Packaging and assembly lines handle cases, castings and battery packs of up to 25 kg, gripper included. People tire of moving them, and six-axis robots cost too much for flat pick-and-place work. These lines need a four-axis SCARA robot arm that stands on a pedestal or at a table's edge, beside a conveyor that may run lower than its foot. Its controller stands in a separate cabinet.

The hall is dry but dusty, at 5 to 40 °C, and works two shifts; the arm should last five years. ISO 10218-1 applies. A raised load must stay up when the supply fails. Fitters must be able to change any motor with the base still bolted down. Versions with longer reach and less payload will follow, and should need no new tooling for the arms.

| Need | Target or limit |
|---|---|
| Payload, reach, stroke | 25 kg, 800 mm, 400 mm |
| Sweep at full reach | at least 230° |
| Nearest working point in front | 250 mm from the shoulder axis |
| Tool end against mounting face | 140 mm above when raised, 200 mm below when lowered |
| Swing 25 kg by 90° at full reach, load raised | 1.5 s |
| Lift 25 kg by 300 mm | 0.5 s |
| Turn a load of 0.7 kg m² by 180° | 0.8 s |
| Return to a taught point | within 0.1 mm |
| Supply | 220 V, 2,900 W |
| Height above mounting face | 1,200 mm |
| Foot | within 300 x 220 mm |
| Mass | 60 kg |
| Existing pedestals | four M12 bolts on 190 x 156 mm |
| Existing grippers | clamp on Ø25 h7, 35 mm long; M16 in the end |
| Lines to the forearm | 26-pole signal, two 6 mm and two 4 mm air tubes |
| Volume | 400 a year |
| Factory cost without controller | €11,000 |

---

**What 25 kg at 800 mm asks**

I estimate 5.6 kg for what slides with the load, 23 kg for the forearm with its drives (centred 190 mm beyond the elbow) and 11.3 kg for the inner arm (centred 170 mm out).

- Lift: 300 mm in 0.5 s needs 4 x 0.3 / 0.5² = 4.8 m/s². The force is 30.6 kg x (9.81 + 4.8) = 447 N.
- Tilt at the elbow: 447 x 0.4 + 23 x 9.81 x 0.19 = 222 N m.
- Tilt at the shoulder: 447 x 0.8 + 23 x 9.81 x 0.59 + 11.3 x 9.81 x 0.17 = 510 N m.
- Swing: the stretched arm has about 30 kg m². 90° in 1.5 s needs 2.8 rad/s², so 84 N m.
- Turn: 0.7 x 4π / 0.8² = 14 N m.

Tilt, more than torque, sizes the joints.

**Main choices**

| Choice | Taken | Rejected, and why |
|---|---|---|
| What rises | the tool shaft | the whole arm: adds 34 kg to the 31 kg lifted |
| Joint reducers | strain wave units with crossed roller bearings | planetary gears: 3 arcminutes of play is 0.7 mm at 800 mm |
| Shoulder motor | upright in the column, under its reducer | beside the column on a belt: widens the foot and adds a belt's stretch |
| Lift and turn | ball screw beside a ball spline | one shaft with both grooves: its screw thread too would come out into the dust at every stroke |
| Arms | extruded sections, cut to length | castings: every reach needs its own pattern and core |

**Two joints without play**

The shoulder takes a size 32 unit and the elbow a size 25, both 80:1. Their bearings are rated for 580 and 258 N m of tilt. A size 25 unit at the shoulder would be overloaded at 510 N m.

The shoulder drive hangs on a flange Ø162.8 inside a column Ø174 at its foot. The flange's twelve screws lie outside the reducer, so the drive goes in and out from above. The elbow motor stands on the forearm's floor, shaft down. Its reducer's output is screwed to the top wall of the inner arm.

| Axis | Needed | Allowed, rated / peak | Motor through the gearing, before losses |
|---|---|---|---|
| Shoulder | 84 N m | 153 / 395 N m | 3.18 x 80 = 254 N m |
| Elbow | 81 N m, bent, with the shoulder at 200°/s | 82 / 178 N m | 2.39 x 80 = 191 N m |
| Lift | about 540 N with the turning parts | 650 / 1,950 N | 2.39 x 1.5 x 2π / 0.03 = 751 N |
| Tool | 14 N m | 22 / 33 N m | 1.27 x 10 x 2 = 25 N m |

The elbow's line sets a rule: with 25 kg and the elbow bent, the controller holds the shoulder to 200°/s.

**Lifting and turning one shaft**

A 20 x 30 ball screw stands 45 mm behind the tool shaft and lifts a carriage. The hollow shaft hangs in the carriage from two angular contact bearings. Two Ø16 rods, 86 mm apart, join the carriage to a link plate below the forearm. They keep the carriage from turning with the screw.

The screw's lower bearings are fixed and its upper one floats in a head on a tapered pillar. I estimate the first sway at 85 Hz, against 67 turns a second at most.

The lift motor's brake holds 3.2 x 1.5 x 2π / 0.03 = 1,005 N against a hanging load of 30.6 x 9.81 = 300 N.

The tool motor turns the shaft through a 25 mm belt and a rotary ball spline. A planetary gearbox is cheaper than a third strain wave unit, and its play doesn't move the tool's centre. The cost aim decides this.

**Arms that can grow longer**

The inner arm's section is 172 x 93 mm with 12 mm floor and roof. The Ø124 opening over the shoulder is its weakest place: 560 N m x 52 mm / 2.6 x 10⁶ mm⁴ = 11 MPa. Stiffness therefore rules, and a closed section gives it cheaply. The forearm, 152 x 67 mm, holds both belts inside.

**Pieces, materials and processes**

| Pieces | Material | Process, and what it asks |
|---|---|---|
| Base, cable bracket | A356 | sand cast round cores: 1.2° draft, 2.5 mm to machine |
| Inner arm, forearm | 6061-T6 | extruded, sawn, milled from both sides |
| Hub, elbow housing and stop, carriage, link plate, tower parts, motor plates, conduit plate | 6061-T6 | milled from plate or bar |
| Motor flange, spline housing, conduit boss | 6061-T6 | turned |
| Stop posts | C45 | milled |
| Panels, stand, anchors, flat covers, shaft washers | DC01 | laser-cut, some bent |
| Bearing retainers | S235 | laser-cut |
| Sleeve, shaft collar | stainless 303 | turned |
| Motor and tower covers | ABS V0 | moulded: 3 and 3.5 mm walls, about 1° draft |
| End caps, shoulder cap | ABS | moulded: 2.5 mm walls |
| Bellows | NBR | moulded |
| Battery board | FR4 | etched, then fitted with its parts |

Motors, reducers, gearbox, screw, spline, rods, belts, pulleys, bearings and plugs are bought.

**Lines across two turning joints**

From base to forearm the lines can turn by 131 + 150 = 281°. They rise through a hollow bracket, cross above the shoulder in a conduit and enter the forearm on the elbow axis through a swivel. The cores are loose, without a jacket, and tied only at the ends, so the twist spreads over about a metre. They fill 44% of the fittings' bore.

**Order of assembly, and service**

1. The shoulder drive is built on the bench, lowered into the base and screwed down from above. Hub and inner arm follow.
2. Forearm, elbow housing and elbow motor are joined, then bolted to the inner arm from below.
3. The tool drive goes in with its belt, then the tower, then the lift motor. Slotted plates tension both belts.
4. Rods and shaft are pushed up from below and fastened one by one.
5. Harness, panels and covers come last.

The motor cover lifts off with the conduit in place. The shoulder motor comes out once arm and hub are off.

**Check against the brief**

| Target | Verdict |
|---|---|
| 25 kg, 800 mm, 400 mm | met within the ramps below, with the load centred on the shaft |
| Sweep | met: 262° |
| Nearest point | met: 207 mm with the elbow at 150° |
| Tool end | met: 156 mm above, 244 mm below |
| Swing | met by calculation: 1.1 s at rated torque |
| Lift | met by calculation: 0.41 s at 7 m/s² |
| Turn | met by calculation: 0.63 s at rated torque |
| 0.1 mm return | to be tested |
| Supply | met by calculation, with a cap: the motors' ratings alone add up to 2,900 W at 220 V, and losses and peaks come on top. The controller therefore holds the drives' combined input to 2,600 W and leaves 300 W for the cabinet. Lift, swing and turn in the brief's times, all at once, peak at 540 x 1.2 + 84 x 2.1 + 14 x 7.85 = 934 W before losses. The cap is to be tested |
| Height, foot | met: 1,055 mm; 260 x 188 mm |
| Mass | to be tested: 52 kg estimated |
| Pedestal, gripper, lines | met; 43 mm of shaft is free |
| Load stays up | missed: the motor's brake holds the load only while the lift belt is whole; the screw brake that must replace it has to be worked out, then tested |
| ISO 10218-1 | missed until the screw brake and the speed allowed near the stops are worked out; then to be tested |
| Motor change, longer versions | met: base stays bolted; same arm sections |
| Five years, dust, temperature | missed for dust until the lowered shaft is guarded; the lives of reducers, screw and bearings over two shifts have to be worked out; then to be tested, the harness first |
| 400 a year, €11,000 | not costed yet, which must be done before release; extruded arms, laser-cut sheet and the planetary tool drive serve it |

Two changes required before release aren't in the model yet: it still has only the lift motor's brake, and lacks the screw brake with its sensor and a dust guard for the lowered shaft.

Weak spots I accept, save where a change is named:

- At 7 m/s² the joint bearings carry about 250 of 258 and 560 of 580 N m. The column and elbow have no room for larger units, so the controller holds that ramp. The 3% left rests on estimated masses: the ramp has to be set anew from weighed parts. The brief's lift needs only 4.8 m/s².
- Fully lowered, the shaft hangs 620 mm below its nut. A side force of 100 N bends the shaft alone by 100 x 620³ / (3 x 206,000 x 17,300) = 2.2 mm. Heavy loads should swing raised.
- At peak torque the tool belt pulls 33 / 0.035 = 940 N, against about 1,000 N allowed. The belt's maker must confirm that figure.
- The lift brake acts through a belt. If the belt breaks, the load falls. If the brake drops while 25 kg is moving down, it stops the load at about (1,005 - 300) / 50 kg = 14 m/s², turning parts included. That briefly tilts both joint bearings past their ratings. Before release, a spring-applied brake on the ball screw itself must replace it, and stop the load within 7 m/s² with or without the belt; a sensor on the screw must trip it when the belt breaks. Height, mass and the 85 Hz then have to be worked out anew.
- With the shoulder turned far round and the elbow folded, the forearm would strike the cable bracket. The controller must bar that zone, whose limits still have to be worked out.
- The buffers serve jogging and faults. They can't absorb the roughly 600 J of a loaded arm at 360°/s. The shoulder and elbow motors therefore have safety-rated encoders, and safety-rated monitoring in the drives holds the arm near each end to a speed that the buffers can stop. That speed still has to be worked out and tested.
- The short boot doesn't cover the lowered shaft, so dust can reach the spline's balls. A boot over the whole stroke, or a wiper on the nut, must be added.

design.py (build123d, millimetres) builds the pieces and their assembly, and ends with product, the parts list, where each made piece names the folder of its shop programs. Its other words: bodies: what moves as one, the first standing still; joins: how the copies of a body hold; joints: a tree, each at 0 in the pose drawn; stops: copies that meet at the end of a range; couples: gears, screws, belts and cables; cables: drawn only; order: each copy with the way it comes from, and how far; show: about six seconds of the product at work; stands: false if it is held, hung or bolted down; mounted: what a wall, door or bench holds; bends: pressed aside as the other moves; edge: stands at a table's edge; carries: the load of its use; yearly: how many are made in a year; spec: the ratings, loads, sizes and flows of such a product; drives: what moves each axis; tools: tool points with their payload; unit: two parts of one bought reducer or screw. Part 1 of 4:

FILE: design.py
"""Four-axis SCARA robot, 800 mm reach, 25 kg payload, 400 mm stroke."""
import functools
import math

from build123d import *


def tan(angle):
    return math.tan(math.radians(angle))


def polar(radius, angle, centre=(0, 0)):
    return centre[0] + radius * math.cos(math.radians(angle)), centre[1] + radius * math.sin(math.radians(angle))


def circle_of(diameter, count, start=0, centre=(0, 0)):
    return [polar(diameter / 2, start + 360 * k / count, centre) for k in range(count)]


def both_sides(*points):
    return [(x, side * y) for x, y in points for side in (-1, 1)]


def mirrored(half):
    """A closed outline from its +y half, given counter-clockwise."""
    return [*half, *[(x, -y, *r) for x, y, *r in reversed(half) if y]]


def rectangle(x0, x1, width, r=0):
    return mirrored([(x1, width / 2, r), (x0, width / 2, r)])


def upright(half):
    """A closed section from its right half, given from the bottom up."""
    return [*half, *[(-y, z, *r) for y, z, *r in reversed(half)]]


def shifted(points, x, y=0):
    return [(p[0] + x, p[1] + y, *p[2:]) for p in points]


def centre_distance(belt, small, large, pitch):
    straight, step = belt - pitch * (small + large) / 2, pitch * (large - small) / math.pi
    return round((straight + math.sqrt(straight**2 - 2 * step**2)) / 4, 1)


# ---------------------------------------------------------------- standards
PITCH = {3: 0.5, 4: 0.7, 5: 0.8, 6: 1.0, 8: 1.25, 10: 1.5}
CLEAR = {3: 3.4, 4: 4.5, 5: 5.5, 6: 6.6, 8: 9, 10: 11, 12: 14}
COUNTERBORE = {3: 6.5, 4: 8, 5: 9.5, 6: 11, 8: 14.5, 10: 17.5}
LEAD = 0.5  # lead-in chamfer of seats and spigots
PRESS = 0.02  # taken off a hole that a dowel, bush or ring is pressed into
PLAY = 0.04  # taken off a spigot that slips into its seat
DRAFT = 1.2  # castings
STOCK = 2.5  # left on castings for machining
DOWEL_D, DOWEL_L, DOWEL_IN, DOWEL_SLIP, DOWEL_HOLE = 6, 16, 10, 6.03, 7.5  # pressed in by DOWEL_IN
CORD, GLAND, GLAND_W = 2, 1.5, 2.6  # O-ring cord, the depth of its step or groove, and the width of a groove
NIP = 0.3  # a bearing pair stands proud of its seat, so that the retainer clamps it
THIN, MEDIUM, THICK, HEAVY, STOUT = 1.52, 2.28, 3.04, 3.42, 4.76  # sheet gauges

# ---------------------------------------------------------------- axes and levels
ARM_LENGTH, FOREARM_LENGTH, STROKE, PAYLOAD = 400, 400, 400, 25
REACH = ARM_LENGTH + FOREARM_LENGTH
J1_RANGE, J2_RANGE, J4_RANGE = 131, 150, 360
OVERRUN, OVERTRAVEL = 1, 2  # degrees and mm from the ends of the ranges and of the stroke to the buffers
ARM_Z, ARM_H, FORE_Z, FORE_H, TIP_Z = 274, 93, 417, 67, 156
ARM_TOP, FORE_TOP = ARM_Z + ARM_H, FORE_Z + FORE_H

# ---------------------------------------------------------------- bought drives, to their catalogue sizes
FRAME_80 = dict(side=80, pilot=70, circle=90, screw=5, shaft=19, reach=35, key=6, plugs=16)
FRAME_60 = dict(side=60, pilot=50, circle=70, screw=4, shaft=14, reach=30, key=5, plugs=10)
MOTOR_FLANGE, MOTOR_PILOT, PLUG_RISE, PLUG_SIDE, PLUG_END = 8, 3, 14, 18, 12
PILOT_GAP, PILOT_RING, PILOT_GLAND = 0.5, 56, 1.6  # an O-ring on the end of the pilot keeps the reducer's grease in
ENCODER_L, ENCODER_SHAFT, CODE_DISC, BRAKE_L, BRAKE_DISC = 26, 9, 30, 33, 54
J1_MOTOR_L, J2_MOTOR_L, J3_MOTOR_L, J4_MOTOR_L = 94, 82, 82, 65  # without brake and encoder
WAVE_32 = dict(outer=142, outer_circle=132, spline=110, spline_circle=100, flex=82, height=42, step=13, screw=5, ring=84, rim=112, rim_ring=118)
WAVE_25 = dict(outer=110, outer_circle=102, spline=85, spline_circle=77, flex=62.4, height=34, step=10, screw=4, ring=64, rim=86, rim_ring=90)
WAVE_RATIO, WAVE_REGISTER, WAVE_HUB, HUB_BORE = 80, 2, 36, 44
DIAPHRAGM_GAP = 1  # inside the rim, both the flexspline and the face it is screwed to stand back
SHOULDER_PORT, ELBOW_PORT = dict(bore=82, cap=85, height=10, seat=10), dict(bore=63, cap=68, height=8, seat=7)  # for the wave generator and the grease
WASHER_D, WASHER_SCREWS = 35, circle_of(27, 3, 60)
GEARBOX_RATIO, GEARBOX_L, GEARBOX_PILOT, GEARBOX_SCREWS = 10, 62, 40, circle_of(52, 4, 45)
GEARBOX_CLAMP, CLAMP_SEAT = (11.5, -49), 3.5
BELT_PITCH, PITCH_LINE, BELT_BACK = 5, 0.57, 1.7  # 5GT
GROOVE_DEPTH, GROOVE_MOUTH, GROOVE_FLOOR, TIP_R, ROOT_R = 2, 3.7, 2.6, 0.5, 1.5  # the 5GT groove, in lines and arcs
J3_TEETH, SCREW_TEETH, J3_BELT_L, J3_BELT_W, J3_BELT_Z = 24, 36, 450, 15, 464
J4_TEETH, SPLINE_TEETH, J4_BELT_L, J4_BELT_W, J4_BELT_Z = 22, 44, 720, 25, 436
PULLEY_FLANGE, PULLEY_RECESS_D, SCREW_RECESS, GEARBOX_REACH = 1.5, 19, 2.5, 35
END_WASHER_D, END_WASHER_T = {5: 18, 6: 22}, 2  # ISO 7094, under the pulleys
SCREW_D, SCREW_LEAD, NUT_D, NUT_L, NUT_FLANGE_D, NUT_FLATS, NUT_FLANGE_H = 20, 30, 36, 55, 58, 44, 10
SCREW_END_D, KEY_W, KEY_L, KEY_SEAT = 12, 4, 14, 3.5
NUT_SCREWS = [polar(23.5, a) for a in (45, 90, 135, 225, 270, 315)]
SHAFT_D, SHAFT_BORE, SHAFT_JOURNAL = 25, 14, 32  # tool face: 25 h7
TOOL_FLAT, TOOL_THREAD, TOOL_TAP = (1, 5, 35), 16, 25  # a flat (depth, from, to) clocks the tool, and an M16 screw in the bore holds it up
ROTARY_D, ROTARY_FLANGE_D, ROTARY_FLANGE_H, ROTARY_HUB_D, ROTARY_SINK = 62, 82, 8, 56, 3.5
ROTARY_SCREWS, PULLEY_SCREWS = circle_of(71, 6, 30), circle_of(42, 6)
BEARINGS = {"7202": (15, 35, 11, 21), "7904": (20, 37, 9, 26), "6005": (25, 47, 12, 32), "6001": (12, 28, 8, 17.1)}  # bore, outside, width, inner ring
BUFFER_D, BUFFER_H, BUFFER_SEAT, BUFFER_BORE = 24, 9, 3.2, 12  # the screw lies flush in the insert, and leaves 5.8 to crush

# ---------------------------------------------------------------- base
FOOT_X0, FOOT_X1, FOOT_W, FOOT_H, FOOT_R = -170, 88, 188, 19, 9
FOOT_HOLES, FOOT_SPOT_D, FOOT_SPOT_Z = both_sides((-128, 78), (62, 78)), 24, 17  # M12 floor bolts on 190 x 156
FOOT_DOWELS, FOOT_DOWEL_D = both_sides((-148, 78)), 8
SPOT_BREAK_D, SPOT_BREAK_H = 25, 7.5  # a 118 degree point breaks the edges of spot face and hole at once
RELIEF_W, RELIEF_H, RELIEF_D = 110, 4, 166
COLUMN_D0, COLUMN_D1, COLUMN_H = 174, 168, 228
BOX_W, BOX_H, BOX_R = 126, 205, 6
EARTH_X, EARTH_Z, EARTH_MARK_Z, ZERO_Z = -110, 61, 87, 211
PAD_W, PAD_H, PAD_RISE, PAD_PITCH, PAD_TAP = 24, 15, 3, 14, 6
BASE_WALL, BASE_BACK, BASE_FLOOR, BASE_MOUTH_D = 8, 12, 18, 144
LEDGE_Z, LEDGE_H, LEDGE_D = 192, 20, 124  # the shoulder motor passes it with its plugs
BOX_ROOM = [(FOOT_X0 + BASE_BACK, BASE_FLOOR + 1, 4), (-50, BASE_FLOOR + 1), (-50, 170), (-122, 172, 8), (-132, 196, 8), (FOOT_X0 + BASE_BACK, 196, 4)]
PANEL_WINDOW, CABLE_WINDOW = (24, 96, 96), (132, 186, 38)  # from z, to z, width
BASE_COVER_D, BASE_COVER_SCREWS = 164, circle_of(155, 4, 45)
POST_R0, POST_R1, POST_W, POST_TOP, POST_CORNER = 91, 116, 20, 254, 5
POST_Z, POST_SEAT, POST_TAP = 182, 60, 12  # a third of the post stands in its socket, which takes the blow; the screw only keeps it there
POST_H = POST_TOP - POST_Z

# ---------------------------------------------------------------- connector panel (across, up) and battery board
PANEL_T, PANEL_W, PANEL_Z0, PANEL_Z1, SHELF_W, SHELF_L, SHELF_Z = THICK, 120, 21, 102, 84, 104, 27
PANEL_SCREWS = [(y, z) for z in (34, 94) for y in (-55, 55)]
POWER_AT, POWER_D, POWER_SHELL, POWER_FLANGE, POWER_SCREWS = (24, 60), 32, 35, 41.3, circle_of(44.9, 4, 45)  # MIL-DTL-5015, shell 22
ENCODER_AT, USER_AT, DSUB_CUTOUT, DSUB_SCREWS = (-24, 70), (-24, 52), rectangle(-13.7, 13.7, 11.4, 1.5), [(-16.65, 0), (16.65, 0)]  # D-sub, shell A
AIR_THREAD, FINE_PITCH = {6: 11, 4: 9}, 0.75
PANEL_AIR = {6: [(-33, 89), (33, 89)], 4: [(-11, 89), (11, 89)]}
BOARD_X, BOARD_L, BOARD_W, BOARD_T, STANDOFF_L, STANDOFF_D = -96, 48, 76, 1.6, 8, 4.2
BOARD_SCREWS, BOARD_HOLE, BOARD_PLUGS = both_sides((-19, 33), (19, 33)), 3.2, [(-17, y) for y in (-18, -6, 6, 18)]
CELL_X, CELL_PITCH, CELL_PEG_D = 5, 52, 2.6  # the AA holder
CELL_PEGS = shifted([(6, 23.25), (-6, -23.25)], CELL_X)
SHELF_EARTH, LUG_T, LUG_L, STUD_L = (-138, -28), 1.6, 12, 10
JACK_POST = dict(flats=5, length=5, size=3, stud=4.5, depth=4)

# ---------------------------------------------------------------- cable bracket, in the frame of the base
BRACKET_W, BRACKET_FLAT, BRACKET_FOOT_W, BRACKET_BACK, BRACKET_TOP, BRACKET_STEP = 66, 30, 80, -213, 513, 209
BRACKET_MIDDLE = [(BRACKET_BACK, 150), (-169, 150), (-169, 394, 22), (-74, 456, 50), (-16, 456, 20), (10, 486, 4), (10, BRACKET_TOP + STOCK), (-62, BRACKET_TOP + STOCK), (BRACKET_BACK, 421, 14)]
BRACKET_SIDE = [(BRACKET_BACK, 150), (-205, 150), (-205, 419, 10), (-128, 468, 110), (-14, 466, 6), (8, 487, 4), (8, BRACKET_TOP + STOCK), (-62, BRACKET_TOP + STOCK), (BRACKET_BACK, 421, 14)]
BRACKET_FOOT = [(-216, 142, 3), (-178, 105, 3), (FOOT_X0 + STOCK, 105), (FOOT_X0 + STOCK, 174), (-216, 207, 3)]
BRACKET_FLARE = [(-216.5, 141.5, 3), (-178, 104.5, 3), (FOOT_X0 + STOCK + 0.5, 104.5), (FOOT_X0 + STOCK + 0.5, 200), (-216.5, 222, 3)]
WAY_W, WAY_FLAT = 38, 22  # the cable way
WAY_MIDDLE = [(-206, 158, 15), (-180, 132, 8), (-145, 132), (-145, 194), (-175, 194, 5), (-175, 397, 27), (-76, 462, 45), (-18, 462, 16), (3, 488, 5), (3, 540), (-48, 540), (-48, 502, 4), (-71, 502, 8), (-206, 418, 9)]
WAY_SIDE = [(-206, 158, 15), (-180, 132, 8), (-145, 132), (-145, 193), (-190, 193, 5), (-190, 406, 18), (-99, 466, 60), (-17, 466, 12), (2, 489, 5), (2, 540), (-48, 540), (-48, 502, 4), (-71, 502, 8), (-206, 418, 9)]
HATCH_Z, HATCH_L, HATCH_W, HATCH_OPENING, HATCH_X = 322, 160, 60, 136, -211.5
HATCH_SCREWS = both_sides((-70, 25), (0, 25), (70, 25))
HATCH_BREAK, BORE_BREAK = HATCH_X - BRACKET_BACK - 0.2, BRACKET_FOOT[0][0] - FOOT_X0 + 0.2  # where the chamfers in its crowned back begin
ANCHOR_ROOM, ANCHOR_SINK, ANCHOR_AT, ANCHOR_Y, BRACKET_EARTH = rectangle(-58, -8, 58, 5.5), 7.5, -17, 23.5, -42  # behind the hatch
ANCHOR_BAR, ANCHOR_W, TONGUE_L, TONGUE_W, TIE_W, TIE_T, BUNDLE_R = 12, 56, 32, 8, 4.8, 1.2, 13
BRACKET_SCREWS, BRACKET_DOWELS, BRACKET_SEAT = [(y, z) for z in (150, 180) for y in (-30, 30)], [(-30, 165), (30, 165)], 30
CONDUIT_X, CONDUIT_D, CONDUIT_THREAD, CONDUIT_PITCH, FITTING_BORE, FITTING_H = -21.5, 31, 32, 1.5, 27, 37
PLATE_X0, PLATE_X1, PLATE_W, PLATE_H, PLATE_BEVEL = -44.5, 35, 72, 8, 7
PLATE_SCREWS = both_sides((-27, 26), (24, 26))

# ---------------------------------------------------------------- shoulder
FLANGE_D, FLANGE_PLAY, FLANGE_H, SPLINE_SEAT, FLANGE_DOWELS = 163, 0.2, 18, 5.5, circle_of(138, 2)
FLANGE_SCREWS, FLANGE_TAP = circle_of(154, 12, 15), 13.5  # outside the reducer, so that the whole drive lifts out from above
J1_WAVE_Z = LEDGE_Z + FLANGE_H - WAVE_REGISTER
HUB_Z, HUB_LUG_R, HUB_LUG_ANGLE, HUB_BUFFER_R, HUB_BUFFER_Z, LUG_ROOT = 229, 124, 19.5, 105, 13, 8
HUB_H, HUB_DEPTH = ARM_Z - HUB_Z, J1_WAVE_Z + WAVE_32["height"] - HUB_Z
HUB_SPIGOT_D, HUB_SPIGOT_H, HUB_SEAT, ARM_SCREWS, ARM_TAP, HUB_DOWEL = 95, 4, 31, circle_of(110, 8, 22.5), 15.5, (55, 0)

# ---------------------------------------------------------------- arms: extruded sections (across, up), given by their +y half
ARM_X0, ARM_X1, ARM_WALL = -95, 482, 12
ARM_SECTION = upright([(80, 0, 2), (86, 31), (86, 62), (80, ARM_H, 2)])
ARM_VOID = upright([(64, ARM_WALL, 4), (76, 22, 4), (79, 32), (79, 61), (76, 71, 4), (64, ARM_H - ARM_WALL, 4)])
ARM_END_SCREWS = [(y, z) for z in (7, 86) for y in (-73, 73)]
FORE_X0, FORE_X1, FORE_FLOOR, FORE_ROOF = -78, 463, 12, 8
FORE_SECTION = upright([(72, 0, 2), (76, 18), (76, 48), (72, FORE_H, 2)])
FORE_VOID = upright([(61, FORE_FLOOR, 3), (69, 20, 3), (69, 50, 3), (59, FORE_H - FORE_ROOF, 3)])
FORE_END_SCREWS = [(y, z) for z in (6, 61) for y in (-66, 66)]
END_TAP, CAP_WALL, CAP_NOTCH, ARM_CAP_RISE, FORE_CAP_RISE = 11, 2.5, 5.5, (7, 12), (6, 10)  # rise at the edge and in the middle
SHOULDER_OPENING, ELBOW_OPENING, ELBOW_CAP_D, ELBOW_CAP_SINK, ELBOW_CAP_SCREWS = 124, 114, 136, 2, circle_of(125, 4, 45)
LID_OUTLINE, LID_H, LID_DOME_D, LID_DOME_H, LID_SCREWS = rectangle(-86, 86, 144, 16), 6, 124, 5, both_sides((-68, 54), (68, 54))
LID_GATE_W, LID_GATE_H = 6, 1.3  # a land in its sloping rear edge, on which the gate is trimmed

# ---------------------------------------------------------------- elbow
ELBOW_Z, ELBOW_D, ELBOW_LUG_R, ELBOW_LUG_ANGLE, ELBOW_BUFFER_R, ELBOW_BUFFER_Z = 368, 138, 106, 16, 91, 19
ELBOW_H, J2_WAVE_Z = FORE_Z - ELBOW_Z, ARM_TOP - WAVE_REGISTER + WAVE_25["height"]
ELBOW_ROOM_D, ELBOW_SPIGOT_D, ELBOW_SPIGOT_H, ELBOW_SEAT, ELBOW_DOWEL = 113, 100, 2, 43, (85, 0)
ELBOW_RECESS = ELBOW_SPIGOT_H + 0.3  # the spigot only centres, and the forearm bears on the face with the screws alone
J2_MOTOR_SEAT, J2_SPOT, ELBOW_NECK_D = FORE_FLOOR - 0.5, rectangle(-40.5, 40.5, 81, 10.5), 66  # the motor stands on a spot face
J2_MOTOR_Z = FORE_Z + J2_MOTOR_SEAT
ELBOW_PILOT = J2_MOTOR_Z - MOTOR_PILOT - ELBOW_Z
ELBOW_SCREWS = [polar(61, a + b) for a in (0, 180) for b in (-45, -15, 15, 45)]
STOP_R0, STOP_R1, STOP_BACK, STOP_H, STOP_SEAT, STOP_SCREWS = 76, 106, 122, 35, 25, [(-88, 0), (-110, 0)]

# ---------------------------------------------------------------- lift and tool drive, x from the elbow
SCREW_X, ROD_X, ROD_Y, ROD_D, ROD_SINK, ROD_TAP, ROD_CLEAR = 355, 346, 43, 16, 3, 20, 18
RODS, ROD_FLATS = both_sides((ROD_X, ROD_Y)), (14, 6, 16)  # spanner flats: across, and from and to under the top
J3_X = SCREW_X - centre_distance(J3_BELT_L, J3_TEETH, SCREW_TEETH, BELT_PITCH)
J4_X = FOREARM_LENGTH - centre_distance(J4_BELT_L, J4_TEETH, SPLINE_TEETH, BELT_PITCH)
J2_OPENING = mirrored([(65, 50, 10), (30, 50, 12), (14, 42, 12), (-14, 42, 12), (-30, 50, 12), (-65, 50, 10)])
J4_OPENING, ROTARY_OPENING, ROD_OPENING = rectangle(86, 160, 112, 8), 86, rectangle(ROD_X - 10, ROD_X + 10, 2 * ROD_Y + 20, 8)
BELT_SLOT = mirrored([(FOREARM_LENGTH, 39, 8), (140, 24, 8)])  # both belts go in from above, on their pulleys
BELT_COVER, BELT_COVER_PLAY, BELT_COVER_SCREWS = rectangle(253, 297, 104, 5), 0.3, both_sides((260, 44), (290, 44))
J3_PLATE, J3_PLATE_H, J3_SLOTS = rectangle(-43, 43, 110, 5), 13.5, both_sides((-30, 48), (30, 48))
J4_PLATE, J4_PLATE_H, J4_SLOTS, TENSION = rectangle(-32, 32, 108, 5), 10, both_sides((-23, 47), (23, 47)), 8
HOOK_HOLES, HOOK_D = both_sides((0, 47)), 6  # a spring balance pulls each motor plate here while its screws are tightened
SPACER = dict(flats=10, length=35, size=5, stud=7, depth=13)
J4_PLATE_Z = FORE_Z + FORE_FLOOR + SPACER["length"]
ROTARY_Z = FORE_Z + FORE_FLOOR - ROTARY_SINK
PULLEY_Z, PULLEY_H, PULLEY_RIM_D, PULLEY_BORE, PULLEY_REGISTER, PULLEY_SEAT = J4_BELT_Z - PULLEY_FLANGE, 27, 74, 28, 2, 14
BLOCK_OUTLINE, BLOCK_H, BLOCK_SEAT, BLOCK_SHOULDER = mirrored([(24, 58, 6), (-49, 58, 6), (-56, 42, 4)]), 32, 22, 29  # x from the ball screw
BLOCK_SCREWS, BLOCK_DOWELS, SOCKET_D, SOCKET_H = both_sides((-42, 48), (15, 48)), both_sides((-28, 48)), 38, 7  # room for the locknut's socket
BUSHING_D, BUSHING_L, RING_D, HEAD_RING = 24, 30, 28, (28.5, 38)
BUSH_D, BUSH_L, BUSH_PLAY, BUSH_PRESS, BUSH_SHOULDER = 18, 10, 0.1, 0.04, 17  # ISO 3547 wrapped bush, greased: its steel back brings the press to an H7 seat; its play takes up the offset to the ball bushing
RETAINER_OUTLINE, RETAINER_BORE, RETAINER_SCREWS, COUNTERSINK_D = rectangle(-22, 22, 44, 5), 31.5, both_sides((-16.5, 16.5), (16.5, 16.5)), 9
PILLAR_X, PILLAR_FOOT, PILLAR_TOP = -24, (32, 80), (11, 44)  # its front face; depth and width at each end
PILLAR_SCREWS, PILLAR_DOWELS, PILLAR_SEAT, PILLAR_TAP = both_sides((-49, 28), (-31, 28)), both_sides((-40, 12)), 14, 19
HEAD_Z, HEAD_H, HEAD_W, HEAD_TAP, HEAD_PIN_X = 998, 12, 104, 15, PILLAR_X - PILLAR_TOP[0] / 2
HEAD_OUTLINE, HEAD_SCREWS, HEAD_DOWEL = mirrored([(19, 13, 12), (-6, HEAD_W / 2, 4), (-23, HEAD_W / 2, 4), (-35, 22, 3)]), both_sides((HEAD_PIN_X, 15)), (HEAD_PIN_X, 0)
COVER_PAD_X, COVER_PAD_D, COVER_PAD_H = -14.5, 10, 3  # the pads keep the tower cover's top centred, clear of the carriage
CARRIAGE_Z, CARRIAGE_H, CARRIAGE_SHOULDER = 947, 24, 31
CARRIAGE_OUTLINE = mirrored([(23, 23, 6), (-22, 23, 8), (-48, 52.5, 10), (-61, 52.5, 8), (-67, 42, 6)])  # x from the tool shaft

# ---------------------------------------------------------------- under the forearm
HOUSING_Z, HOUSING_D, HOUSING_FLANGE_D, HOUSING_STEP, HOUSING_FLOOR = 363, 74, 82, 29, 12
SLEEVE_Z, SLEEVE_D, SLEEVE_GROOVE = 296, 40, (38, 3, 6)  # groove: diameter, from, to
SLEEVE_THREAD, SLEEVE_PITCH, THREAD_RELIEF, SLEEVE_BORE = 36, 1.5, (33.6, 3), 27  # a guard that clears the shaft
SLEEVE_PINS, SLEEVE_PIN_D, SLEEVE_PIN_L = circle_of(33, 2), 3.2, 5  # for a pin spanner
LINK_Z, LINK_H = 218, 17
LINK_OUTLINE = mirrored([(31, 31, 31), (-22, 31, 30), (-49, 55, 12), (-66, 55, 12), (-66, 34, 10), (-44, 17, 14)])
BELLOWS_Z, BELLOWS_WALL = LINK_Z + LINK_H + 0.05, 1.5
BELLOWS_FOLDS = [(36, 0), (36, 10), (64, 20), (64, 22), (30, 33.5), (30, 34.5), (64, 51), (64, 53), (43, 60), (43, 69)]
COLLAR_D, COLLAR_H, COLLAR_NOSE, COLLAR_SLIT, COLLAR_SCREW, COLLAR_SEAT, COLLAR_TURN = 42, 19, 30, 1.6, (16.7, 9), 4, 10

# ---------------------------------------------------------------- conduit stand and user panel, x from the elbow
STAND_H, STAND_X0, STAND_LEG_X, STAND_TOE_X, STAND_WING_X, STAND_BEND = 150, -39, 82, 58, 74, 3.5
STAND_W, STAND_LEG_W, STAND_FOOT_W, STAND_HOLE, STAND_SCREWS, STAND_EARTH = 76, 66, 116, 30, both_sides((67.5, 51)), (-12, 32)
STAND_POST, STAND_POSTS = dict(flats=8, length=STAND_H, size=4, stud=7, depth=10), both_sides((0, 46.5))
STAND_TOP_HALF = [(STAND_WING_X, STAND_W / 2, 2), (16, STAND_W / 2, 4), (8, 52, 4), (-8, 52, 4), (-16, STAND_W / 2, 4), (STAND_X0, STAND_W / 2, 2)]
STAND_AIR = {6: [(44, -27), (44, 27)], 4: [(44, -9), (44, 9)]}
STAND_USER, BUTTON_AT, BUTTON_THREAD, LAMP_AT, LAMP_THREAD = (64, 0), (64, 28.5), 12, (64, -28.5), 8
BOSS_D, BOSS_H, BOSS_SCREWS, GROMMET_LIP, GROMMET_SEAT = 48, 13.5, circle_of(40, 4, 45), (33.5, 2), (34, 1.6)
REAR_SCREWS, REAR_FLANGE_X, REAR_W, REAR_GAP, REAR_BEND = both_sides((-29.5, 13)), -22, 62, 0.6, 2  # the cover plate and the harness anchor hang under the stand
HANGER_X, HANGER_W, HANGER_FLANGE, HANGER_BEND, HANGER_NECK, HANGER_END = -15, 16, (-37, 38), 2.3, (92, 114), 88  # the anchor's face; its neck and end, up from the forearm
HANGER_TIES = (97.5, 108.5)
SWIVEL_Z = FORE_TOP + STAND_H + HEAVY + BOSS_H
SWIVEL_RISE, SWIVEL_BEND, SWIVEL_ANGLE, SWIVEL_NOSE = 4, 30, 45, 30
LANE_R, INNER_LANE_R = 9.5, 3.1
LANES = {  # diameter, finish, angle and radius in the bundle, which fills 44% of the fittings' bore
    "power 2": (5, "orange rubber", 208, LANE_R), "power 3": (5, "orange rubber", 146, LANE_R), "power 4": (5, "orange rubber", 247, LANE_R), "user": (7, "grey rubber", 0, LANE_R),
    "air 1": (6, "blue plastic", 283, LANE_R), "air 2": (6, "blue plastic", 77, LANE_R), "air 3": (4, "blue plastic", 320, LANE_R), "air 4": (4, "blue plastic", 40, LANE_R),
    "brake": (3.5, "black rubber", 113, LANE_R), "earth": (3, "green rubber", 177, LANE_R),
    "encoder 2": (5, "green rubber", 180, INNER_LANE_R), "encoder 3": (5, "green rubber", 60, INNER_LANE_R), "encoder 4": (5, "green rubber", 300, INNER_LANE_R),
}

# ---------------------------------------------------------------- covers: side outlines (x, z) from their axes on the forearm's top
RIM_H, RIM_SEAT, RIM_NOTCH = 12, 3.5, 7
COVER_FILLET = 1.5  # in the corners between their walls
HOOD_WALL, HOOD_HALF, HOOD_EDGE, HOOD_DRAFT, HOOD_RAISE = 3, 59, 9, 1, 5
HOOD_SPINE = [(-71, -10), (263, -10), (257, 187, 34), (-45, 159, 14)]
HOOD_PANEL = [(-50, -8), (250, -8), (244, 176, 26), (-20, 143, 22)]
HOOD_PANEL_FACE = [(-39, -8), (243, -8), (237, 166, 18), (-10, 132, 14)]
HOOD_RIM = rectangle(-74, 269, 139, 7)
HOOD_SCREWS = [(x, side * 64, side * 90) for x in (-58, 258) for side in (-1, 1)]  # x, y, the way its notch opens
HOOD_HOLE, HOOD_HOLE_L = 3.6, 4.4  # ISO 273 coarse; the rear two are slots, which take up the scatter of the moulding's length
HOOD_SLOT_W, HOOD_WELL_Z = 50, STAND_H + HEAVY + 0.5  # the well runs out into a slot down the back, so that the cover lifts off past the conduit
HOOD_WELL = mirrored([(74, 37.5, 5), (33, 37.5, 5), (24, HOOD_SLOT_W / 2, 8), (-60, HOOD_SLOT_W / 2)])  # round the boss and the sunk user panel
TOWER_WALL, TOWER_HALF, TOWER_EDGE, TOWER_DRAFT, CHEEK_HALF, CHEEK_ROOT = 3.5, 46, 17, 0.9, 66.5, 37
TOWER_SPINE = [(-110, -10), (50, -10), (38, 506, 45), (-10, 547, 150), (-83, 588, 26)]
TOWER_CHEEK_ROOT = [(-107, -8), (42, -8), (31, 501, 45), (-14, 540, 150), (-80, 579, 21)]
TOWER_CHEEK = [(-105, -8), (34, -8), (11, 476, 50), (-23, 519, 110), (-77, 563, 14)]
CHEEK_BLEND = 2  # where the cheeks rise from the spine
TOWER_SCOOP, SCOOP_HALF, SCOOP_DRAFT = [(-135, 44), (-59, 54, 48), (-55, 470), (-135, 470)], 64, 0.55
TOWER_RIM = mirrored([(52, 40, 10), (47, 60, 6), (37, 70.5, 6), (-112, 70.5, 7), (-112, 47, 3), (-121, 41, 5)])
TOWER_SCREWS = [(x, side * y, way) for x, y, way in ((41, 56, 0), (-115, 30, 180)) for side in (-1, 1)]


# ---------------------------------------------------------------- drawing aids
UP = (Align.CENTER, Align.CENTER, Align.MIN)
DOWN = (Align.CENTER, Align.CENTER, Align.MAX)


def legs(points, k):
    here = Vector(points[k][:2])
    return here, (Vector(points[k - 1][:2]) - here).normalized(), (Vector(points[(k + 1) % len(points)][:2]) - here).normalized()


def blends(points):
    """For each corner (x, y) or (x, y, radius): its point, or the start, middle and end of its arc."""
    out = []
    for k, point in enumerate(points):
        here, back, on = legs(points, k)
        r, half = sum(point[2:]), math.radians(back.get_angle(on)) / 2
        out.append([here + back * (r / math.tan(half)), here + (back + on).normalized() * (r / math.sin(half) - r), here + on * (r / math.tan(half))] if r else [here])
    return out


def inset(points, wall):
    """A counter-clockwise outline moved inward by wall."""
    out = []
    for k, point in enumerate(points):
        here, back, on = legs(points, k)
        convex = math.copysign(1, on.cross(back).Z)
        moved = here + (back + on).normalized() * (convex * wall / math.sin(math.radians(back.get_angle(on)) / 2))
        out.append((moved.X, moved.Y, max(point[2] - convex * wall, 0.5) if sum(point[2:]) else 0))
    return out


def outline(points, plane=Plane.XY):
    """A face through corners, rounded where they give a radius."""
    parts, edges = blends(points), []
    for part, following in zip(parts, parts[1:] + parts[:1]):
        if len(part) == 3:
            edges.append(Edge.make_three_point_arc(*part))
        if (following[0] - part[-1]).length > 1e-6:
            edges.append(Edge.make_line(part[-1], following[0]))
    return plane * Face(Wire(edges))


def slab(points, z0, z1, mode=Mode.ADD):
    extrude(outline(points, Plane.XY.offset(z0)), z1 - z0, dir=(0, 0, 1), mode=mode)


def tapered(points, z0, z1, draft, mode=Mode.ADD):
    """An outline that shrinks by its draft on the way from z0 to z1."""
    loft([outline(points, Plane.XY.offset(z0)), outline(inset(points, abs(z1 - z0) * tan(draft)), Plane.XY.offset(z1))], ruled=True, mode=mode)


def turned(profile, at=(0, 0), mode=Mode.ADD):
    """Revolves (diameter, z) corners about an upright axis; a third number chamfers that corner."""
    points, corners = [(d / 2, z, *c) for d, z, *c in profile], []
    for k, point in enumerate(points):
        here, back, on = legs(points, k)
        corners += [tuple(here + way * point[2])[:2] for way in (back, on)] if point[2:] else [point]
    revolve(outline(corners, Plane.XZ).moved(Pos(*at)), Axis((*at, 0), (0, 0, 1)), mode=mode)


def rounds(points, diameter, z0, z1, plane=Plane.XY, mode=Mode.ADD):
    with Locations(*[plane * Pos(x, y, min(z0, z1)) for x, y in points]):
        Cylinder(diameter / 2, abs(z1 - z0), align=UP, mode=mode)


def holes(points, diameter, z0, z1, plane=Plane.XY):
    rounds(points, diameter, z0, z1, plane, Mode.SUBTRACT)


def seats(points, diameter, mouth, floor, lead=LEAD):
    """Fitting bores with a lead-in at the mouth."""
    for at in points:
        turned([(0, mouth), (diameter + 2 * lead, mouth), (diameter, mouth + math.copysign(lead, floor - mouth)), (diameter, floor), (0, floor)], at, Mode.SUBTRACT)


def counterbored(points, size, mouth, seat, end, plane=Plane.XY):
    holes(points, COUNTERBORE[size], mouth, seat, plane)
    holes(points, CLEAR[size], seat, end, plane)


def tapped(points, size, mouth, end, plane=Plane.XY):
    """Blind threads from mouth to end, drilled two pitches deeper."""
    holes(points, size, mouth, end, plane)
    holes(points, core_d(size), end, end + math.copysign(2 * PITCH[size], end - mouth), plane)


def core_d(size, pitch=None):
    return round(size - (pitch or PITCH[size]) + 0.01, 1)


def countersunk(points, size, top):
    for at in points:
        turned([(0, 0), (CLEAR[size], 0), (CLEAR[size], top - (COUNTERSINK_D - CLEAR[size]) / 2), (COUNTERSINK_D, top), (0, top)], at, Mode.SUBTRACT)


def slots(points, size, z0, z1):
    for at in points:
        extrude(Pos(*at, z0) * slot_face(size), z1 - z0, mode=Mode.SUBTRACT)


def slot_face(size):
    return outline(rectangle(-(CLEAR[size] + TENSION) / 2, (CLEAR[size] + TENSION) / 2, CLEAR[size], CLEAR[size] / 2))


def across(layers, mode=Mode.ADD):
    """A body that is symmetric about y = 0, from side outlines at rising distances from that plane."""
    layers = [*[(-y, points) for y, points in reversed(layers) if y], *layers]
    loft([outline(points, Plane.XZ.offset(y)) for y, points in layers], ruled=True, mode=mode)


def drafted(points, width, mode=Mode.ADD):
    """A side outline as it stands at the flanks, growing toward the parting plane."""
    across([(0, inset(points, -width / 2 * tan(DRAFT))), (width / 2, points)], mode)


def sharp_edges(shape, angle=45):
    """The edges at which a shape's surface turns by more than an angle."""
    normals = {}
    for face in shape.faces():
        for edge in face.edges():
            normals.setdefault(edge, []).append(face.normal_at(edge @ 0.5))
    return [edge for edge, pair in normals.items() if pair[0].get_angle(pair[-1]) > angle]


def span(x0, x1, z0, z1):
    return [(x0, z0), (x1, z0), (x1, z1), (x0, z1)]


def lug_face(radius, angle, side, z):
    """The plane of a stop lug's flank, at the middle of its buffer."""
    return Plane((*polar(radius, side * angle), z), (0, 0, 1), (*polar(1, side * (angle + 90)), 0))


def wave_holes(unit, ring):
    return circle_of(unit["outer_circle"], 12, 15) if ring == "outer" else circle_of(unit["spline_circle"], 16, 11.25)


def motor_holes(frame):
    return circle_of(frame["circle"], 4, 45)


# ---------------------------------------------------------------- base
@functools.cache
def base_outside():
    """The base as cast, without its core."""
    back, top = FOOT_X0 - STOCK, COLUMN_H + STOCK
    with BuildPart() as part:
        drafted(span(back - 4, -40, 5, BOX_H), BOX_W)
        fillet(part.edges().filter_by(Axis.X).group_by(Axis.Z)[-2], BOX_R)
        turned([(0, 5), (COLUMN_D0, 5), (COLUMN_D1, COLUMN_H), (COLUMN_D1, top + 3), (0, top + 3)])
        on_column = lambda p: p.X < -40 and 6 < p.Z < BOX_H + 3 and abs(math.hypot(p.X, p.Y) - (COLUMN_D0 + COLUMN_D1) / 4) < 2.5
        fillet([e for e in part.edges() if on_column(e.center())], 5)
        drafted(span(back - 20, FOOT_X1 + 20, -STOCK, FOOT_H), FOOT_W)
        foot_top = lambda p: abs(p.Z - FOOT_H - (FOOT_W / 2 - abs(p.Y)) * tan(DRAFT)) < 0.05
        fillet([e for e in part.edges() if foot_top(e @ 0.5) and 1 < abs((e @ 0.5).Y) < FOOT_W / 2 - 1 and back - 10 < (e @ 0.5).X < FOOT_X1 + 10], 3)
        crown = FOOT_W / 2 * tan(DRAFT)
        slab(mirrored([(FOOT_X1 + crown, 0), (FOOT_X1, FOOT_W / 2 + 0.3, FOOT_R), (back, FOOT_W / 2 + 0.3, FOOT_R), (back - crown, 0)]), -10, top + 10, Mode.INTERSECT)
        drafted(span(back - 10, FOOT_X1 + 10, -20, top), FOOT_W + 2, Mode.INTERSECT)
        drafted(span(COLUMN_D1 / 2 - 4, COLUMN_D1 / 2 + PAD_RISE + 1, ZERO_Z - PAD_H / 2, ZERO_Z + PAD_H / 2), PAD_W)
        side = Plane.XZ.offset(BOX_W / 2)
        pad = shifted(rectangle(-PAD_W / 2, PAD_W / 2, PAD_H, 3), EARTH_X, EARTH_Z)
        loft([outline(inset(pad, -0.5), side.offset(-1)), outline(pad, side.offset(PAD_RISE))], ruled=True)
        with Locations(side * Pos(EARTH_X, EARTH_MARK_Z, -1)):
            Cone(14, 13, 2.5, align=UP)
        with Locations(side * Pos(EARTH_X, EARTH_MARK_Z, 0.2)):
            Cone(9.5, 10.5, 2, align=UP, mode=Mode.SUBTRACT)
    return part.part


@functools.cache
def base_core():
    """The room in the base, with the prints that hold its core."""
    under = LEDGE_Z - LEDGE_H
    with BuildPart() as box:
        drafted(BOX_ROOM, BOX_W - 2 * BASE_WALL)
        flanks = box.faces().sort_by(Axis.Y)
        fillet([edge for flank in (flanks[0], flanks[-1]) for edge in flank.edges() if edge.center().X < -55], 3)
    with BuildPart() as part:
        with BuildSketch(Plane.XZ):
            add(outline([(0, -30), (BASE_MOUTH_D / 2, -30), (BASE_MOUTH_D / 2, BASE_FLOOR - 2, 2), (COLUMN_D0 / 2 - BASE_WALL, BASE_FLOOR, 3), (COLUMN_D1 / 2 - BASE_WALL, under - 1, 5), (LEDGE_D / 2, under, 2),
                         (LEDGE_D / 2, LEDGE_Z + STOCK), (FLANGE_D / 2 - STOCK, LEDGE_Z + STOCK + 1, 3), (FLANGE_D / 2 - STOCK, COLUMN_H + 30), (0, COLUMN_H + 30)]))
        revolve(axis=Axis.Z)
        add(box.part)
        for z0, z1, width in (PANEL_WINDOW, CABLE_WINDOW):
            drafted(span(FOOT_X0 - 30, FOOT_X0 + BASE_BACK + 5, z0, z1), width)
    return part.part


def on_foot(x, y):
    """The plane of the foot's drafted top at a place."""
    return Plane((x, y, FOOT_H + (FOOT_W / 2 - abs(y)) * tan(DRAFT)), (1, 0, 0), (0, math.copysign(tan(DRAFT), y), 1))


def post_place(side):
    """A stop post stands where the hub's buffer arrives, just past the end of J1's range."""
    return Rot(0, 0, side * (J1_RANGE + OVERRUN + HUB_LUG_ANGLE)) * Pos((POST_R0 + POST_R1) / 2, side * (BUFFER_H + POST_W / 2), POST_Z)


def post_outline(play=0):
    return rectangle(-(POST_R1 - POST_R0) / 2 - play, (POST_R1 - POST_R0) / 2 + play, POST_W + 2 * play, POST_CORNER + play)


def relief_sketch():
    with BuildSketch() as sketch:
        Circle(RELIEF_D / 2)
        Rectangle(4 * -FOOT_X0, RELIEF_W)
    return sketch.sketch


REAR = Plane((FOOT_X0, 0, 0), (0, 1, 0), (1, 0, 0))  # the base's rear face: across, up, inward
EARTH_PAD = Plane((EARTH_X, -BOX_W / 2 - PAD_RISE, EARTH_Z), (1, 0, 0), (0, 1, 0))
ZERO_PAD = Plane((COLUMN_D1 / 2 + PAD_RISE + 1.2, 0, ZERO_Z), (0, 1, 0), (-1, 0, 0))
PAD_HOLES = [(-PAD_PITCH / 2, 0), (PAD_PITCH / 2, 0)]


def make_base():
    with BuildPart() as part:
        add(base_outside())
        add(base_core(), mode=Mode.SUBTRACT)
        slab(rectangle(FOOT_X0, FOOT_X1 + 10, FOOT_W + 10), 0, COLUMN_H, Mode.INTERSECT)
        extrude(relief_sketch(), RELIEF_H, mode=Mode.SUBTRACT)
        holes(FOOT_HOLES, CLEAR[12], 0, FOOT_SPOT_Z)
        holes(FOOT_HOLES, FOOT_SPOT_D, FOOT_SPOT_Z, FOOT_H + 10)
        with Locations(*[on_foot(x, y) for x, y in FOOT_HOLES]):
            Cone(0, SPOT_BREAK_D / 2, SPOT_BREAK_H, align=DOWN, mode=Mode.SUBTRACT)
            Cylinder(SPOT_BREAK_D / 2, 3, align=UP, mode=Mode.SUBTRACT)
        holes(FOOT_DOWELS, FOOT_DOWEL_D, 0, FOOT_H + 2)
        tapped(BASE_COVER_SCREWS, 4, RELIEF_H, RELIEF_H + 8)
        seats([(0, 0)], FLANGE_D, COLUMN_H, LEDGE_Z)
        tapped(FLANGE_SCREWS, 5, LEDGE_Z, LEDGE_Z - FLANGE_TAP)
        holes(FLANGE_DOWELS, DOWEL_D - PRESS, LEDGE_Z, LEDGE_Z - DOWEL_IN)
        for side in (-1, 1):
            extrude(post_place(side) * outline(post_outline(0.1)), POST_H, dir=(0, 0, 1), mode=Mode.SUBTRACT)
            holes([(0, 0)], 6, 0, -POST_TAP, Plane(post_place(side)))
        holes(BRACKET_SCREWS, 6, 0, BASE_BACK + 1, REAR)
        holes(BRACKET_DOWELS, DOWEL_D - PRESS, 0, BASE_BACK + 1, REAR)
        tapped(PANEL_SCREWS, 4, 0, 8, REAR)
        tapped(PAD_HOLES, 4, -0.5, PAD_TAP, EARTH_PAD)
        holes(PAD_HOLES, 4, -0.5, BASE_WALL, ZERO_PAD)
    return part.part


def make_base_cover():
    with BuildPart() as part:
        Cylinder(BASE_COVER_D / 2, THIN, align=UP)
        holes(BASE_COVER_SCREWS, CLEAR[4], 0, THIN)
    return part.part


def make_stop_post():
    with BuildPart() as part:
        slab(post_outline(), 0, POST_H)
        chamfer(part.faces().sort_by(Axis.Z)[-1].edges(), 2)
        counterbored([(0, 0)], 6, POST_H, POST_SEAT, 0)
    return part.part


def panel_threads():
    """Place, size and pitch of each tapped hole in the connector panel."""
    small = [*shifted(POWER_SCREWS, *POWER_AT), *shifted(DSUB_SCREWS, *ENCODER_AT), *shifted(DSUB_SCREWS, *USER_AT)]
    return [(at, 3, PITCH[3]) for at in small] + [(at, AIR_THREAD[tube], FINE_PITCH) for tube, places in PANEL_AIR.items() for at in places]


def make_connector_panel():
    """Its inner face lies at x = 0; the shelf reaches into the base."""
    face, bend = Plane.YZ.offset(-PANEL_T), 2 * PANEL_T
    with BuildPart() as part:
        extrude(outline(panel_outline(), face), PANEL_T, dir=(1, 0, 0))
        shelf = [(-PANEL_T, SHELF_Z, bend), (SHELF_L, SHELF_Z), (SHELF_L, SHELF_Z + PANEL_T), (0, SHELF_Z + PANEL_T, PANEL_T), (0, SHELF_Z + bend + 2), (-PANEL_T, SHELF_Z + bend + 2)]
        extrude(outline(shelf, Plane.XZ), SHELF_W / 2, both=True)
        holes(PANEL_SCREWS, CLEAR[4], 0, PANEL_T, face)
        holes([POWER_AT], POWER_D + 0.5, 0, PANEL_T, face)
        for at in (ENCODER_AT, USER_AT):
            extrude(outline(shifted(DSUB_CUTOUT, *at), face), PANEL_T, dir=(1, 0, 0), mode=Mode.SUBTRACT)
        for at, size, _ in panel_threads():
            holes([at], size, 0, PANEL_T, face)
        holes(shifted(BOARD_SCREWS, BOARD_X - FOOT_X0), STANDOFF_D, SHELF_Z, SHELF_Z + PANEL_T)
        holes(shifted([SHELF_EARTH], -FOOT_X0), 4, SHELF_Z, SHELF_Z + PANEL_T)
    return part.part


def panel_outline():
    """The upright part, with a relief on each side of the shelf's bend."""
    root, ear = SHELF_Z + 2 * PANEL_T + 2, SHELF_W / 2 + 3
    return upright([(ear, root), (ear, PANEL_Z0, 1), (PANEL_W / 2, PANEL_Z0, 3), (PANEL_W / 2, PANEL_Z1, 3)])


def make_battery_board():
    with BuildPart() as part:
        slab(rectangle(-BOARD_L / 2, BOARD_L / 2, BOARD_W), 0, BOARD_T)
        holes(BOARD_SCREWS, BOARD_HOLE, 0, BOARD_T)
        holes(CELL_PEGS, CELL_PEG_D, 0, BOARD_T)
    return part.part


# ---------------------------------------------------------------- cable bracket
HATCH = Plane((HATCH_X, 0, HATCH_Z), (0, 0, 1), (-1, 0, 0))


@functools.cache
def bracket_outside():
    crown = tan(DRAFT) * BRACKET_W / 2
    with BuildPart() as part:
        across([(0, inset(BRACKET_MIDDLE, -crown)), (BRACKET_FLAT / 2, inset(BRACKET_MIDDLE, -crown * (1 - BRACKET_FLAT / BRACKET_W))), (BRACKET_W / 2, BRACKET_SIDE)])
        across([(0, inset(BRACKET_FLARE, -crown)), (BRACKET_W / 2 - 10, BRACKET_FLARE), (BRACKET_FOOT_W / 2, BRACKET_FOOT)])
    return part.part


@functools.cache
def bracket_core():
    with BuildPart() as part:
        across([(0, inset(WAY_MIDDLE, -0.5)), (WAY_FLAT / 2, inset(WAY_MIDDLE, -0.2)), (WAY_W / 2, WAY_SIDE)])
        drafted(span(BRACKET_BACK - 25, BRACKET_BACK + 12, HATCH_Z - HATCH_OPENING / 2, HATCH_Z + HATCH_OPENING / 2), WAY_W - 4)
    return part.part


def hatch_outline(play=0):
    return rectangle(-HATCH_L / 2 - play, HATCH_L / 2 + play, HATCH_W + 2 * play, 5 + play)


ANCHOR_SCREWS, ANCHOR_EARTH = both_sides((ANCHOR_AT, ANCHOR_Y)), (BRACKET_EARTH, ANCHOR_Y)


def make_cable_bracket():
    with BuildPart() as part:
        add(bracket_outside())
        add(bracket_core(), mode=Mode.SUBTRACT)
        split(bisect_by=Plane.XY.offset(BRACKET_TOP), keep=Keep.BOTTOM)
        slab(rectangle(FOOT_X0, FOOT_X0 + 10, 2 * BRACKET_W), 0, BRACKET_STEP, Mode.SUBTRACT)
        extrude(outline(hatch_outline(0.3), HATCH), 5, dir=(-1, 0, 0), mode=Mode.SUBTRACT)
        loft([outline(hatch_outline(0.3 + rise), HATCH.offset(HATCH_BREAK + rise)) for rise in (0, 2)], ruled=True, mode=Mode.SUBTRACT)
        tapped(HATCH_SCREWS, 4, 0, -8, HATCH)
        extrude(outline(ANCHOR_ROOM, HATCH), ANCHOR_SINK, dir=(1, 0, 0), mode=Mode.SUBTRACT)
        tapped([*ANCHOR_SCREWS, ANCHOR_EARTH], 4, -ANCHOR_SINK, -ANCHOR_SINK - 7.5, HATCH)
        counterbored(BRACKET_SCREWS, 6, -50, -BRACKET_SEAT, 0, REAR)
        with Locations(*[REAR * Pos(y, z, BORE_BREAK) for y, z in BRACKET_SCREWS]):
            Cone(COUNTERBORE[6] / 2 + 2, COUNTERBORE[6] / 2, 2, align=DOWN, mode=Mode.SUBTRACT)
        holes(BRACKET_DOWELS, DOWEL_SLIP, 0, -DOWEL_HOLE, REAR)
        tapped(shifted(PLATE_SCREWS, CONDUIT_X), 4, BRACKET_TOP, BRACKET_TOP - 10)
    return part.part


def make_bracket_cover():
    with BuildPart() as part:
        slab(hatch_outline(), 0, THIN)
        holes(HATCH_SCREWS, CLEAR[4], 0, THIN)
    return part.part


def anchor_outline():
    bar, tongue = ANCHOR_BAR / 2, TONGUE_W / 2
    return mirrored([(TONGUE_L / 2, tongue, 2), (bar, tongue), (bar, ANCHOR_W / 2, 3), (-bar, ANCHOR_W / 2, 3), (-bar, tongue), (-TONGUE_L / 2, tongue, 2)])


def make_cable_anchor():
    """The harness is tied to its two tongues, so that the arm's twist ends here and not at the plugs."""
    with BuildPart() as part:
        slab(anchor_outline(), 0, MEDIUM)
        holes(shifted(ANCHOR_SCREWS, -ANCHOR_AT), CLEAR[4], 0, MEDIUM)
    return part.part


def plate_outline():
    return mirrored([(PLATE_X1, PLATE_W / 2, 3), (PLATE_X0, PLATE_W / 2)])


def make_conduit_plate():
    with BuildPart() as part:
        slab(plate_outline(), 0, PLATE_H)
        chamfer(part.edges().filter_by(Axis.Y).group_by(Axis.X)[0].sort_by(Axis.Z)[-1], PLATE_BEVEL)
        holes([(0, 0)], CONDUIT_THREAD, 0, PLATE_H)
        counterbored(PLATE_SCREWS, 4, PLATE_H, PLATE_H - 4.5, 0)
    return part.part

# ---------------------------------------------------------------- shoulder and elbow
def flange_profile():
    floor, pilot, gland = FLANGE_H - WAVE_REGISTER, MOTOR_PILOT + PILOT_GAP, MOTOR_PILOT + PILOT_GLAND
    ring, spline, motor_ring = WAVE_32["ring"] + 2 * CORD, WAVE_32["spline"], PILOT_RING + 2 * CORD
    return [(FLANGE_D - FLANGE_PLAY, 0, LEAD), (FLANGE_D - FLANGE_PLAY, FLANGE_H, LEAD), (spline, FLANGE_H, LEAD), (spline, floor), (ring, floor), (ring, floor - GLAND), (HUB_BORE, floor - GLAND),
            (HUB_BORE, gland), (motor_ring, gland), (motor_ring, pilot), (FRAME_80["pilot"], pilot), (FRAME_80["pilot"], 0, LEAD)]


def make_motor_flange():
    with BuildPart() as part:
        turned(flange_profile())
        holes(FLANGE_SCREWS, CLEAR[5], 0, FLANGE_H)
        counterbored(wave_holes(WAVE_32, "spline"), 5, 0, SPLINE_SEAT, FLANGE_H)
        tapped(motor_holes(FRAME_80), 5, 0, 10)
        holes(FLANGE_DOWELS, DOWEL_SLIP, 0, DOWEL_HOLE)
    return part.part


def make_shaft_washer():
    with BuildPart() as part:
        Cylinder(WASHER_D / 2, THICK, align=UP)
        holes([(0, 0)], CLEAR[6], 0, THICK)
        holes(WASHER_SCREWS, CLEAR[3], 0, THICK)
    return part.part


def lugged(diameter, radius, angle):
    """A round housing with a stop lug toward +x."""
    with BuildSketch() as sketch:
        Polygon((0, 0), polar(2 * radius, -angle), polar(2 * radius, angle), align=None)
        Circle(radius, mode=Mode.INTERSECT)
        Circle(diameter / 2)
        at = lambda r: [v for v in sketch.vertices() if abs(v.Y) > 1 and abs(math.hypot(v.X, v.Y) - r) < 0.01]
        fillet(at(diameter / 2), LUG_ROOT)
        fillet(at(radius), 2)
    return sketch.sketch


def spigot(diameter, z0, z1):
    turned([(0, z0), (diameter - PLAY, z0), (diameter - PLAY, z1, LEAD), (0, z1)])


def make_shoulder_hub():
    top = HUB_H + HUB_SPIGOT_H
    with BuildPart() as part:
        extrude(lugged(COLUMN_D1, HUB_LUG_R, HUB_LUG_ANGLE), HUB_H)
        spigot(HUB_SPIGOT_D, HUB_H, top)
        holes([(0, 0)], SHOULDER_PORT["bore"], HUB_DEPTH, top)
        seats([(0, 0)], SHOULDER_PORT["cap"], top, top - SHOULDER_PORT["seat"])
        seats([(0, 0)], WAVE_32["outer"], 0, HUB_DEPTH)
        holes([(0, 0)], WAVE_32["rim"], HUB_DEPTH, HUB_DEPTH + DIAPHRAGM_GAP)
        counterbored(wave_holes(WAVE_32, "outer"), 5, HUB_H, HUB_SEAT, HUB_DEPTH)
        tapped(ARM_SCREWS, 8, HUB_H, HUB_H - ARM_TAP)
        holes([HUB_DOWEL], DOWEL_D - PRESS, HUB_H, HUB_H - DOWEL_IN)
        for side in (-1, 1):
            tapped([(0, 0)], 5, 0, -11, lug_face(HUB_BUFFER_R, HUB_LUG_ANGLE, side, HUB_BUFFER_Z))
    return part.part


def make_elbow_housing():
    floor, top = J2_WAVE_Z - ELBOW_Z, ELBOW_H + ELBOW_SPIGOT_H
    with BuildPart() as part:
        extrude(lugged(ELBOW_D, ELBOW_LUG_R, ELBOW_LUG_ANGLE), ELBOW_H)
        spigot(ELBOW_SPIGOT_D, ELBOW_H, top)
        rounds([(0, 0)], ELBOW_NECK_D, top, ELBOW_PILOT - PILOT_GAP)
        holes([(0, 0)], PILOT_RING + 2 * CORD, ELBOW_PILOT - PILOT_GLAND, ELBOW_PILOT)
        seats([(0, 0)], ELBOW_ROOM_D, 0, floor - WAVE_REGISTER)
        seats([(0, 0)], WAVE_25["spline"], floor - WAVE_REGISTER, floor)
        holes([(0, 0)], WAVE_25["ring"] + 2 * CORD, floor, floor + GLAND)
        holes([(0, 0)], HUB_BORE, floor, ELBOW_PILOT)
        counterbored(wave_holes(WAVE_25, "spline"), 4, top, ELBOW_SEAT, floor)
        tapped(ELBOW_SCREWS, 6, ELBOW_H, ELBOW_H - 15)
        holes([ELBOW_DOWEL], DOWEL_D - PRESS, ELBOW_H, ELBOW_H - DOWEL_IN)
        for side in (-1, 1):
            tapped([(0, 0)], 5, 0, -11, lug_face(ELBOW_BUFFER_R, ELBOW_LUG_ANGLE, side, ELBOW_BUFFER_Z))
    return part.part


def stop_outline():
    """Its flanks lie where the elbow's buffers arrive, just past the ends of J2's range."""
    angle = J2_RANGE + OVERRUN + ELBOW_LUG_ANGLE
    near, far = (polar(BUFFER_H, angle + 90, polar(r, angle)) for r in (STOP_R0, STOP_R1))
    return mirrored([(*near, 2), far, (-STOP_BACK, far[1], 3)])


def make_elbow_stop():
    with BuildPart() as part:
        slab(stop_outline(), 0, STOP_H)
        chamfer(part.faces().sort_by(Axis.Z)[-1].edges(), 1)
        counterbored(STOP_SCREWS, 8, STOP_H, STOP_SEAT, 0)
    return part.part


# ---------------------------------------------------------------- arms
def extrusion(section, void, x0, x1, screws):
    extrude(outline(section, Plane.YZ.offset(x0)), x1 - x0, dir=(1, 0, 0))
    extrude(outline(void, Plane.YZ.offset(x0)), x1 - x0, dir=(1, 0, 0), mode=Mode.SUBTRACT)
    tapped(screws, 4, x0, x0 + END_TAP, Plane.YZ)
    tapped(screws, 4, x1, x1 - END_TAP, Plane.YZ)


def make_inner_arm():
    elbow, roof, register = [(ARM_LENGTH, 0)], ARM_H - ARM_WALL, ARM_H - WAVE_REGISTER
    with BuildPart() as part:
        extrusion(ARM_SECTION, ARM_VOID, ARM_X0, ARM_X1, ARM_END_SCREWS)
        seats([(0, 0)], HUB_SPIGOT_D, 0, ARM_WALL)
        holes(ARM_SCREWS, CLEAR[8], 0, ARM_WALL)
        holes([HUB_DOWEL], DOWEL_SLIP, 0, ARM_WALL)
        holes([(0, 0)], SHOULDER_OPENING, roof, ARM_H)
        holes(LID_SCREWS, 3, roof, ARM_H)
        seats(elbow, WAVE_25["outer"], ARM_H, register)
        holes(elbow, WAVE_25["rim"], register, register - DIAPHRAGM_GAP)
        holes(elbow, ELBOW_PORT["bore"], roof, register)
        seats(elbow, ELBOW_PORT["cap"], roof, roof + ELBOW_PORT["seat"])
        holes(shifted(wave_holes(WAVE_25, "outer"), ARM_LENGTH), CLEAR[4], roof, ARM_H)
        holes(shifted(STOP_SCREWS, ARM_LENGTH), 8, roof, ARM_H)
        holes(elbow, ELBOW_OPENING, 0, ARM_WALL)
        holes(elbow, ELBOW_CAP_D + 1, 0, ELBOW_CAP_SINK)
        holes(shifted(ELBOW_CAP_SCREWS, ARM_LENGTH), 4, 0, ARM_WALL)
    return part.part


def cover_holes():
    return [(x, y) for x, y, _ in HOOD_SCREWS + shifted(TOWER_SCREWS, FOREARM_LENGTH)]


DECK_HOLES, BELT_COVER_HOLES = cover_holes()[:-2], cover_holes()[-2:]  # the tower cover's rear screws go into the belt cover
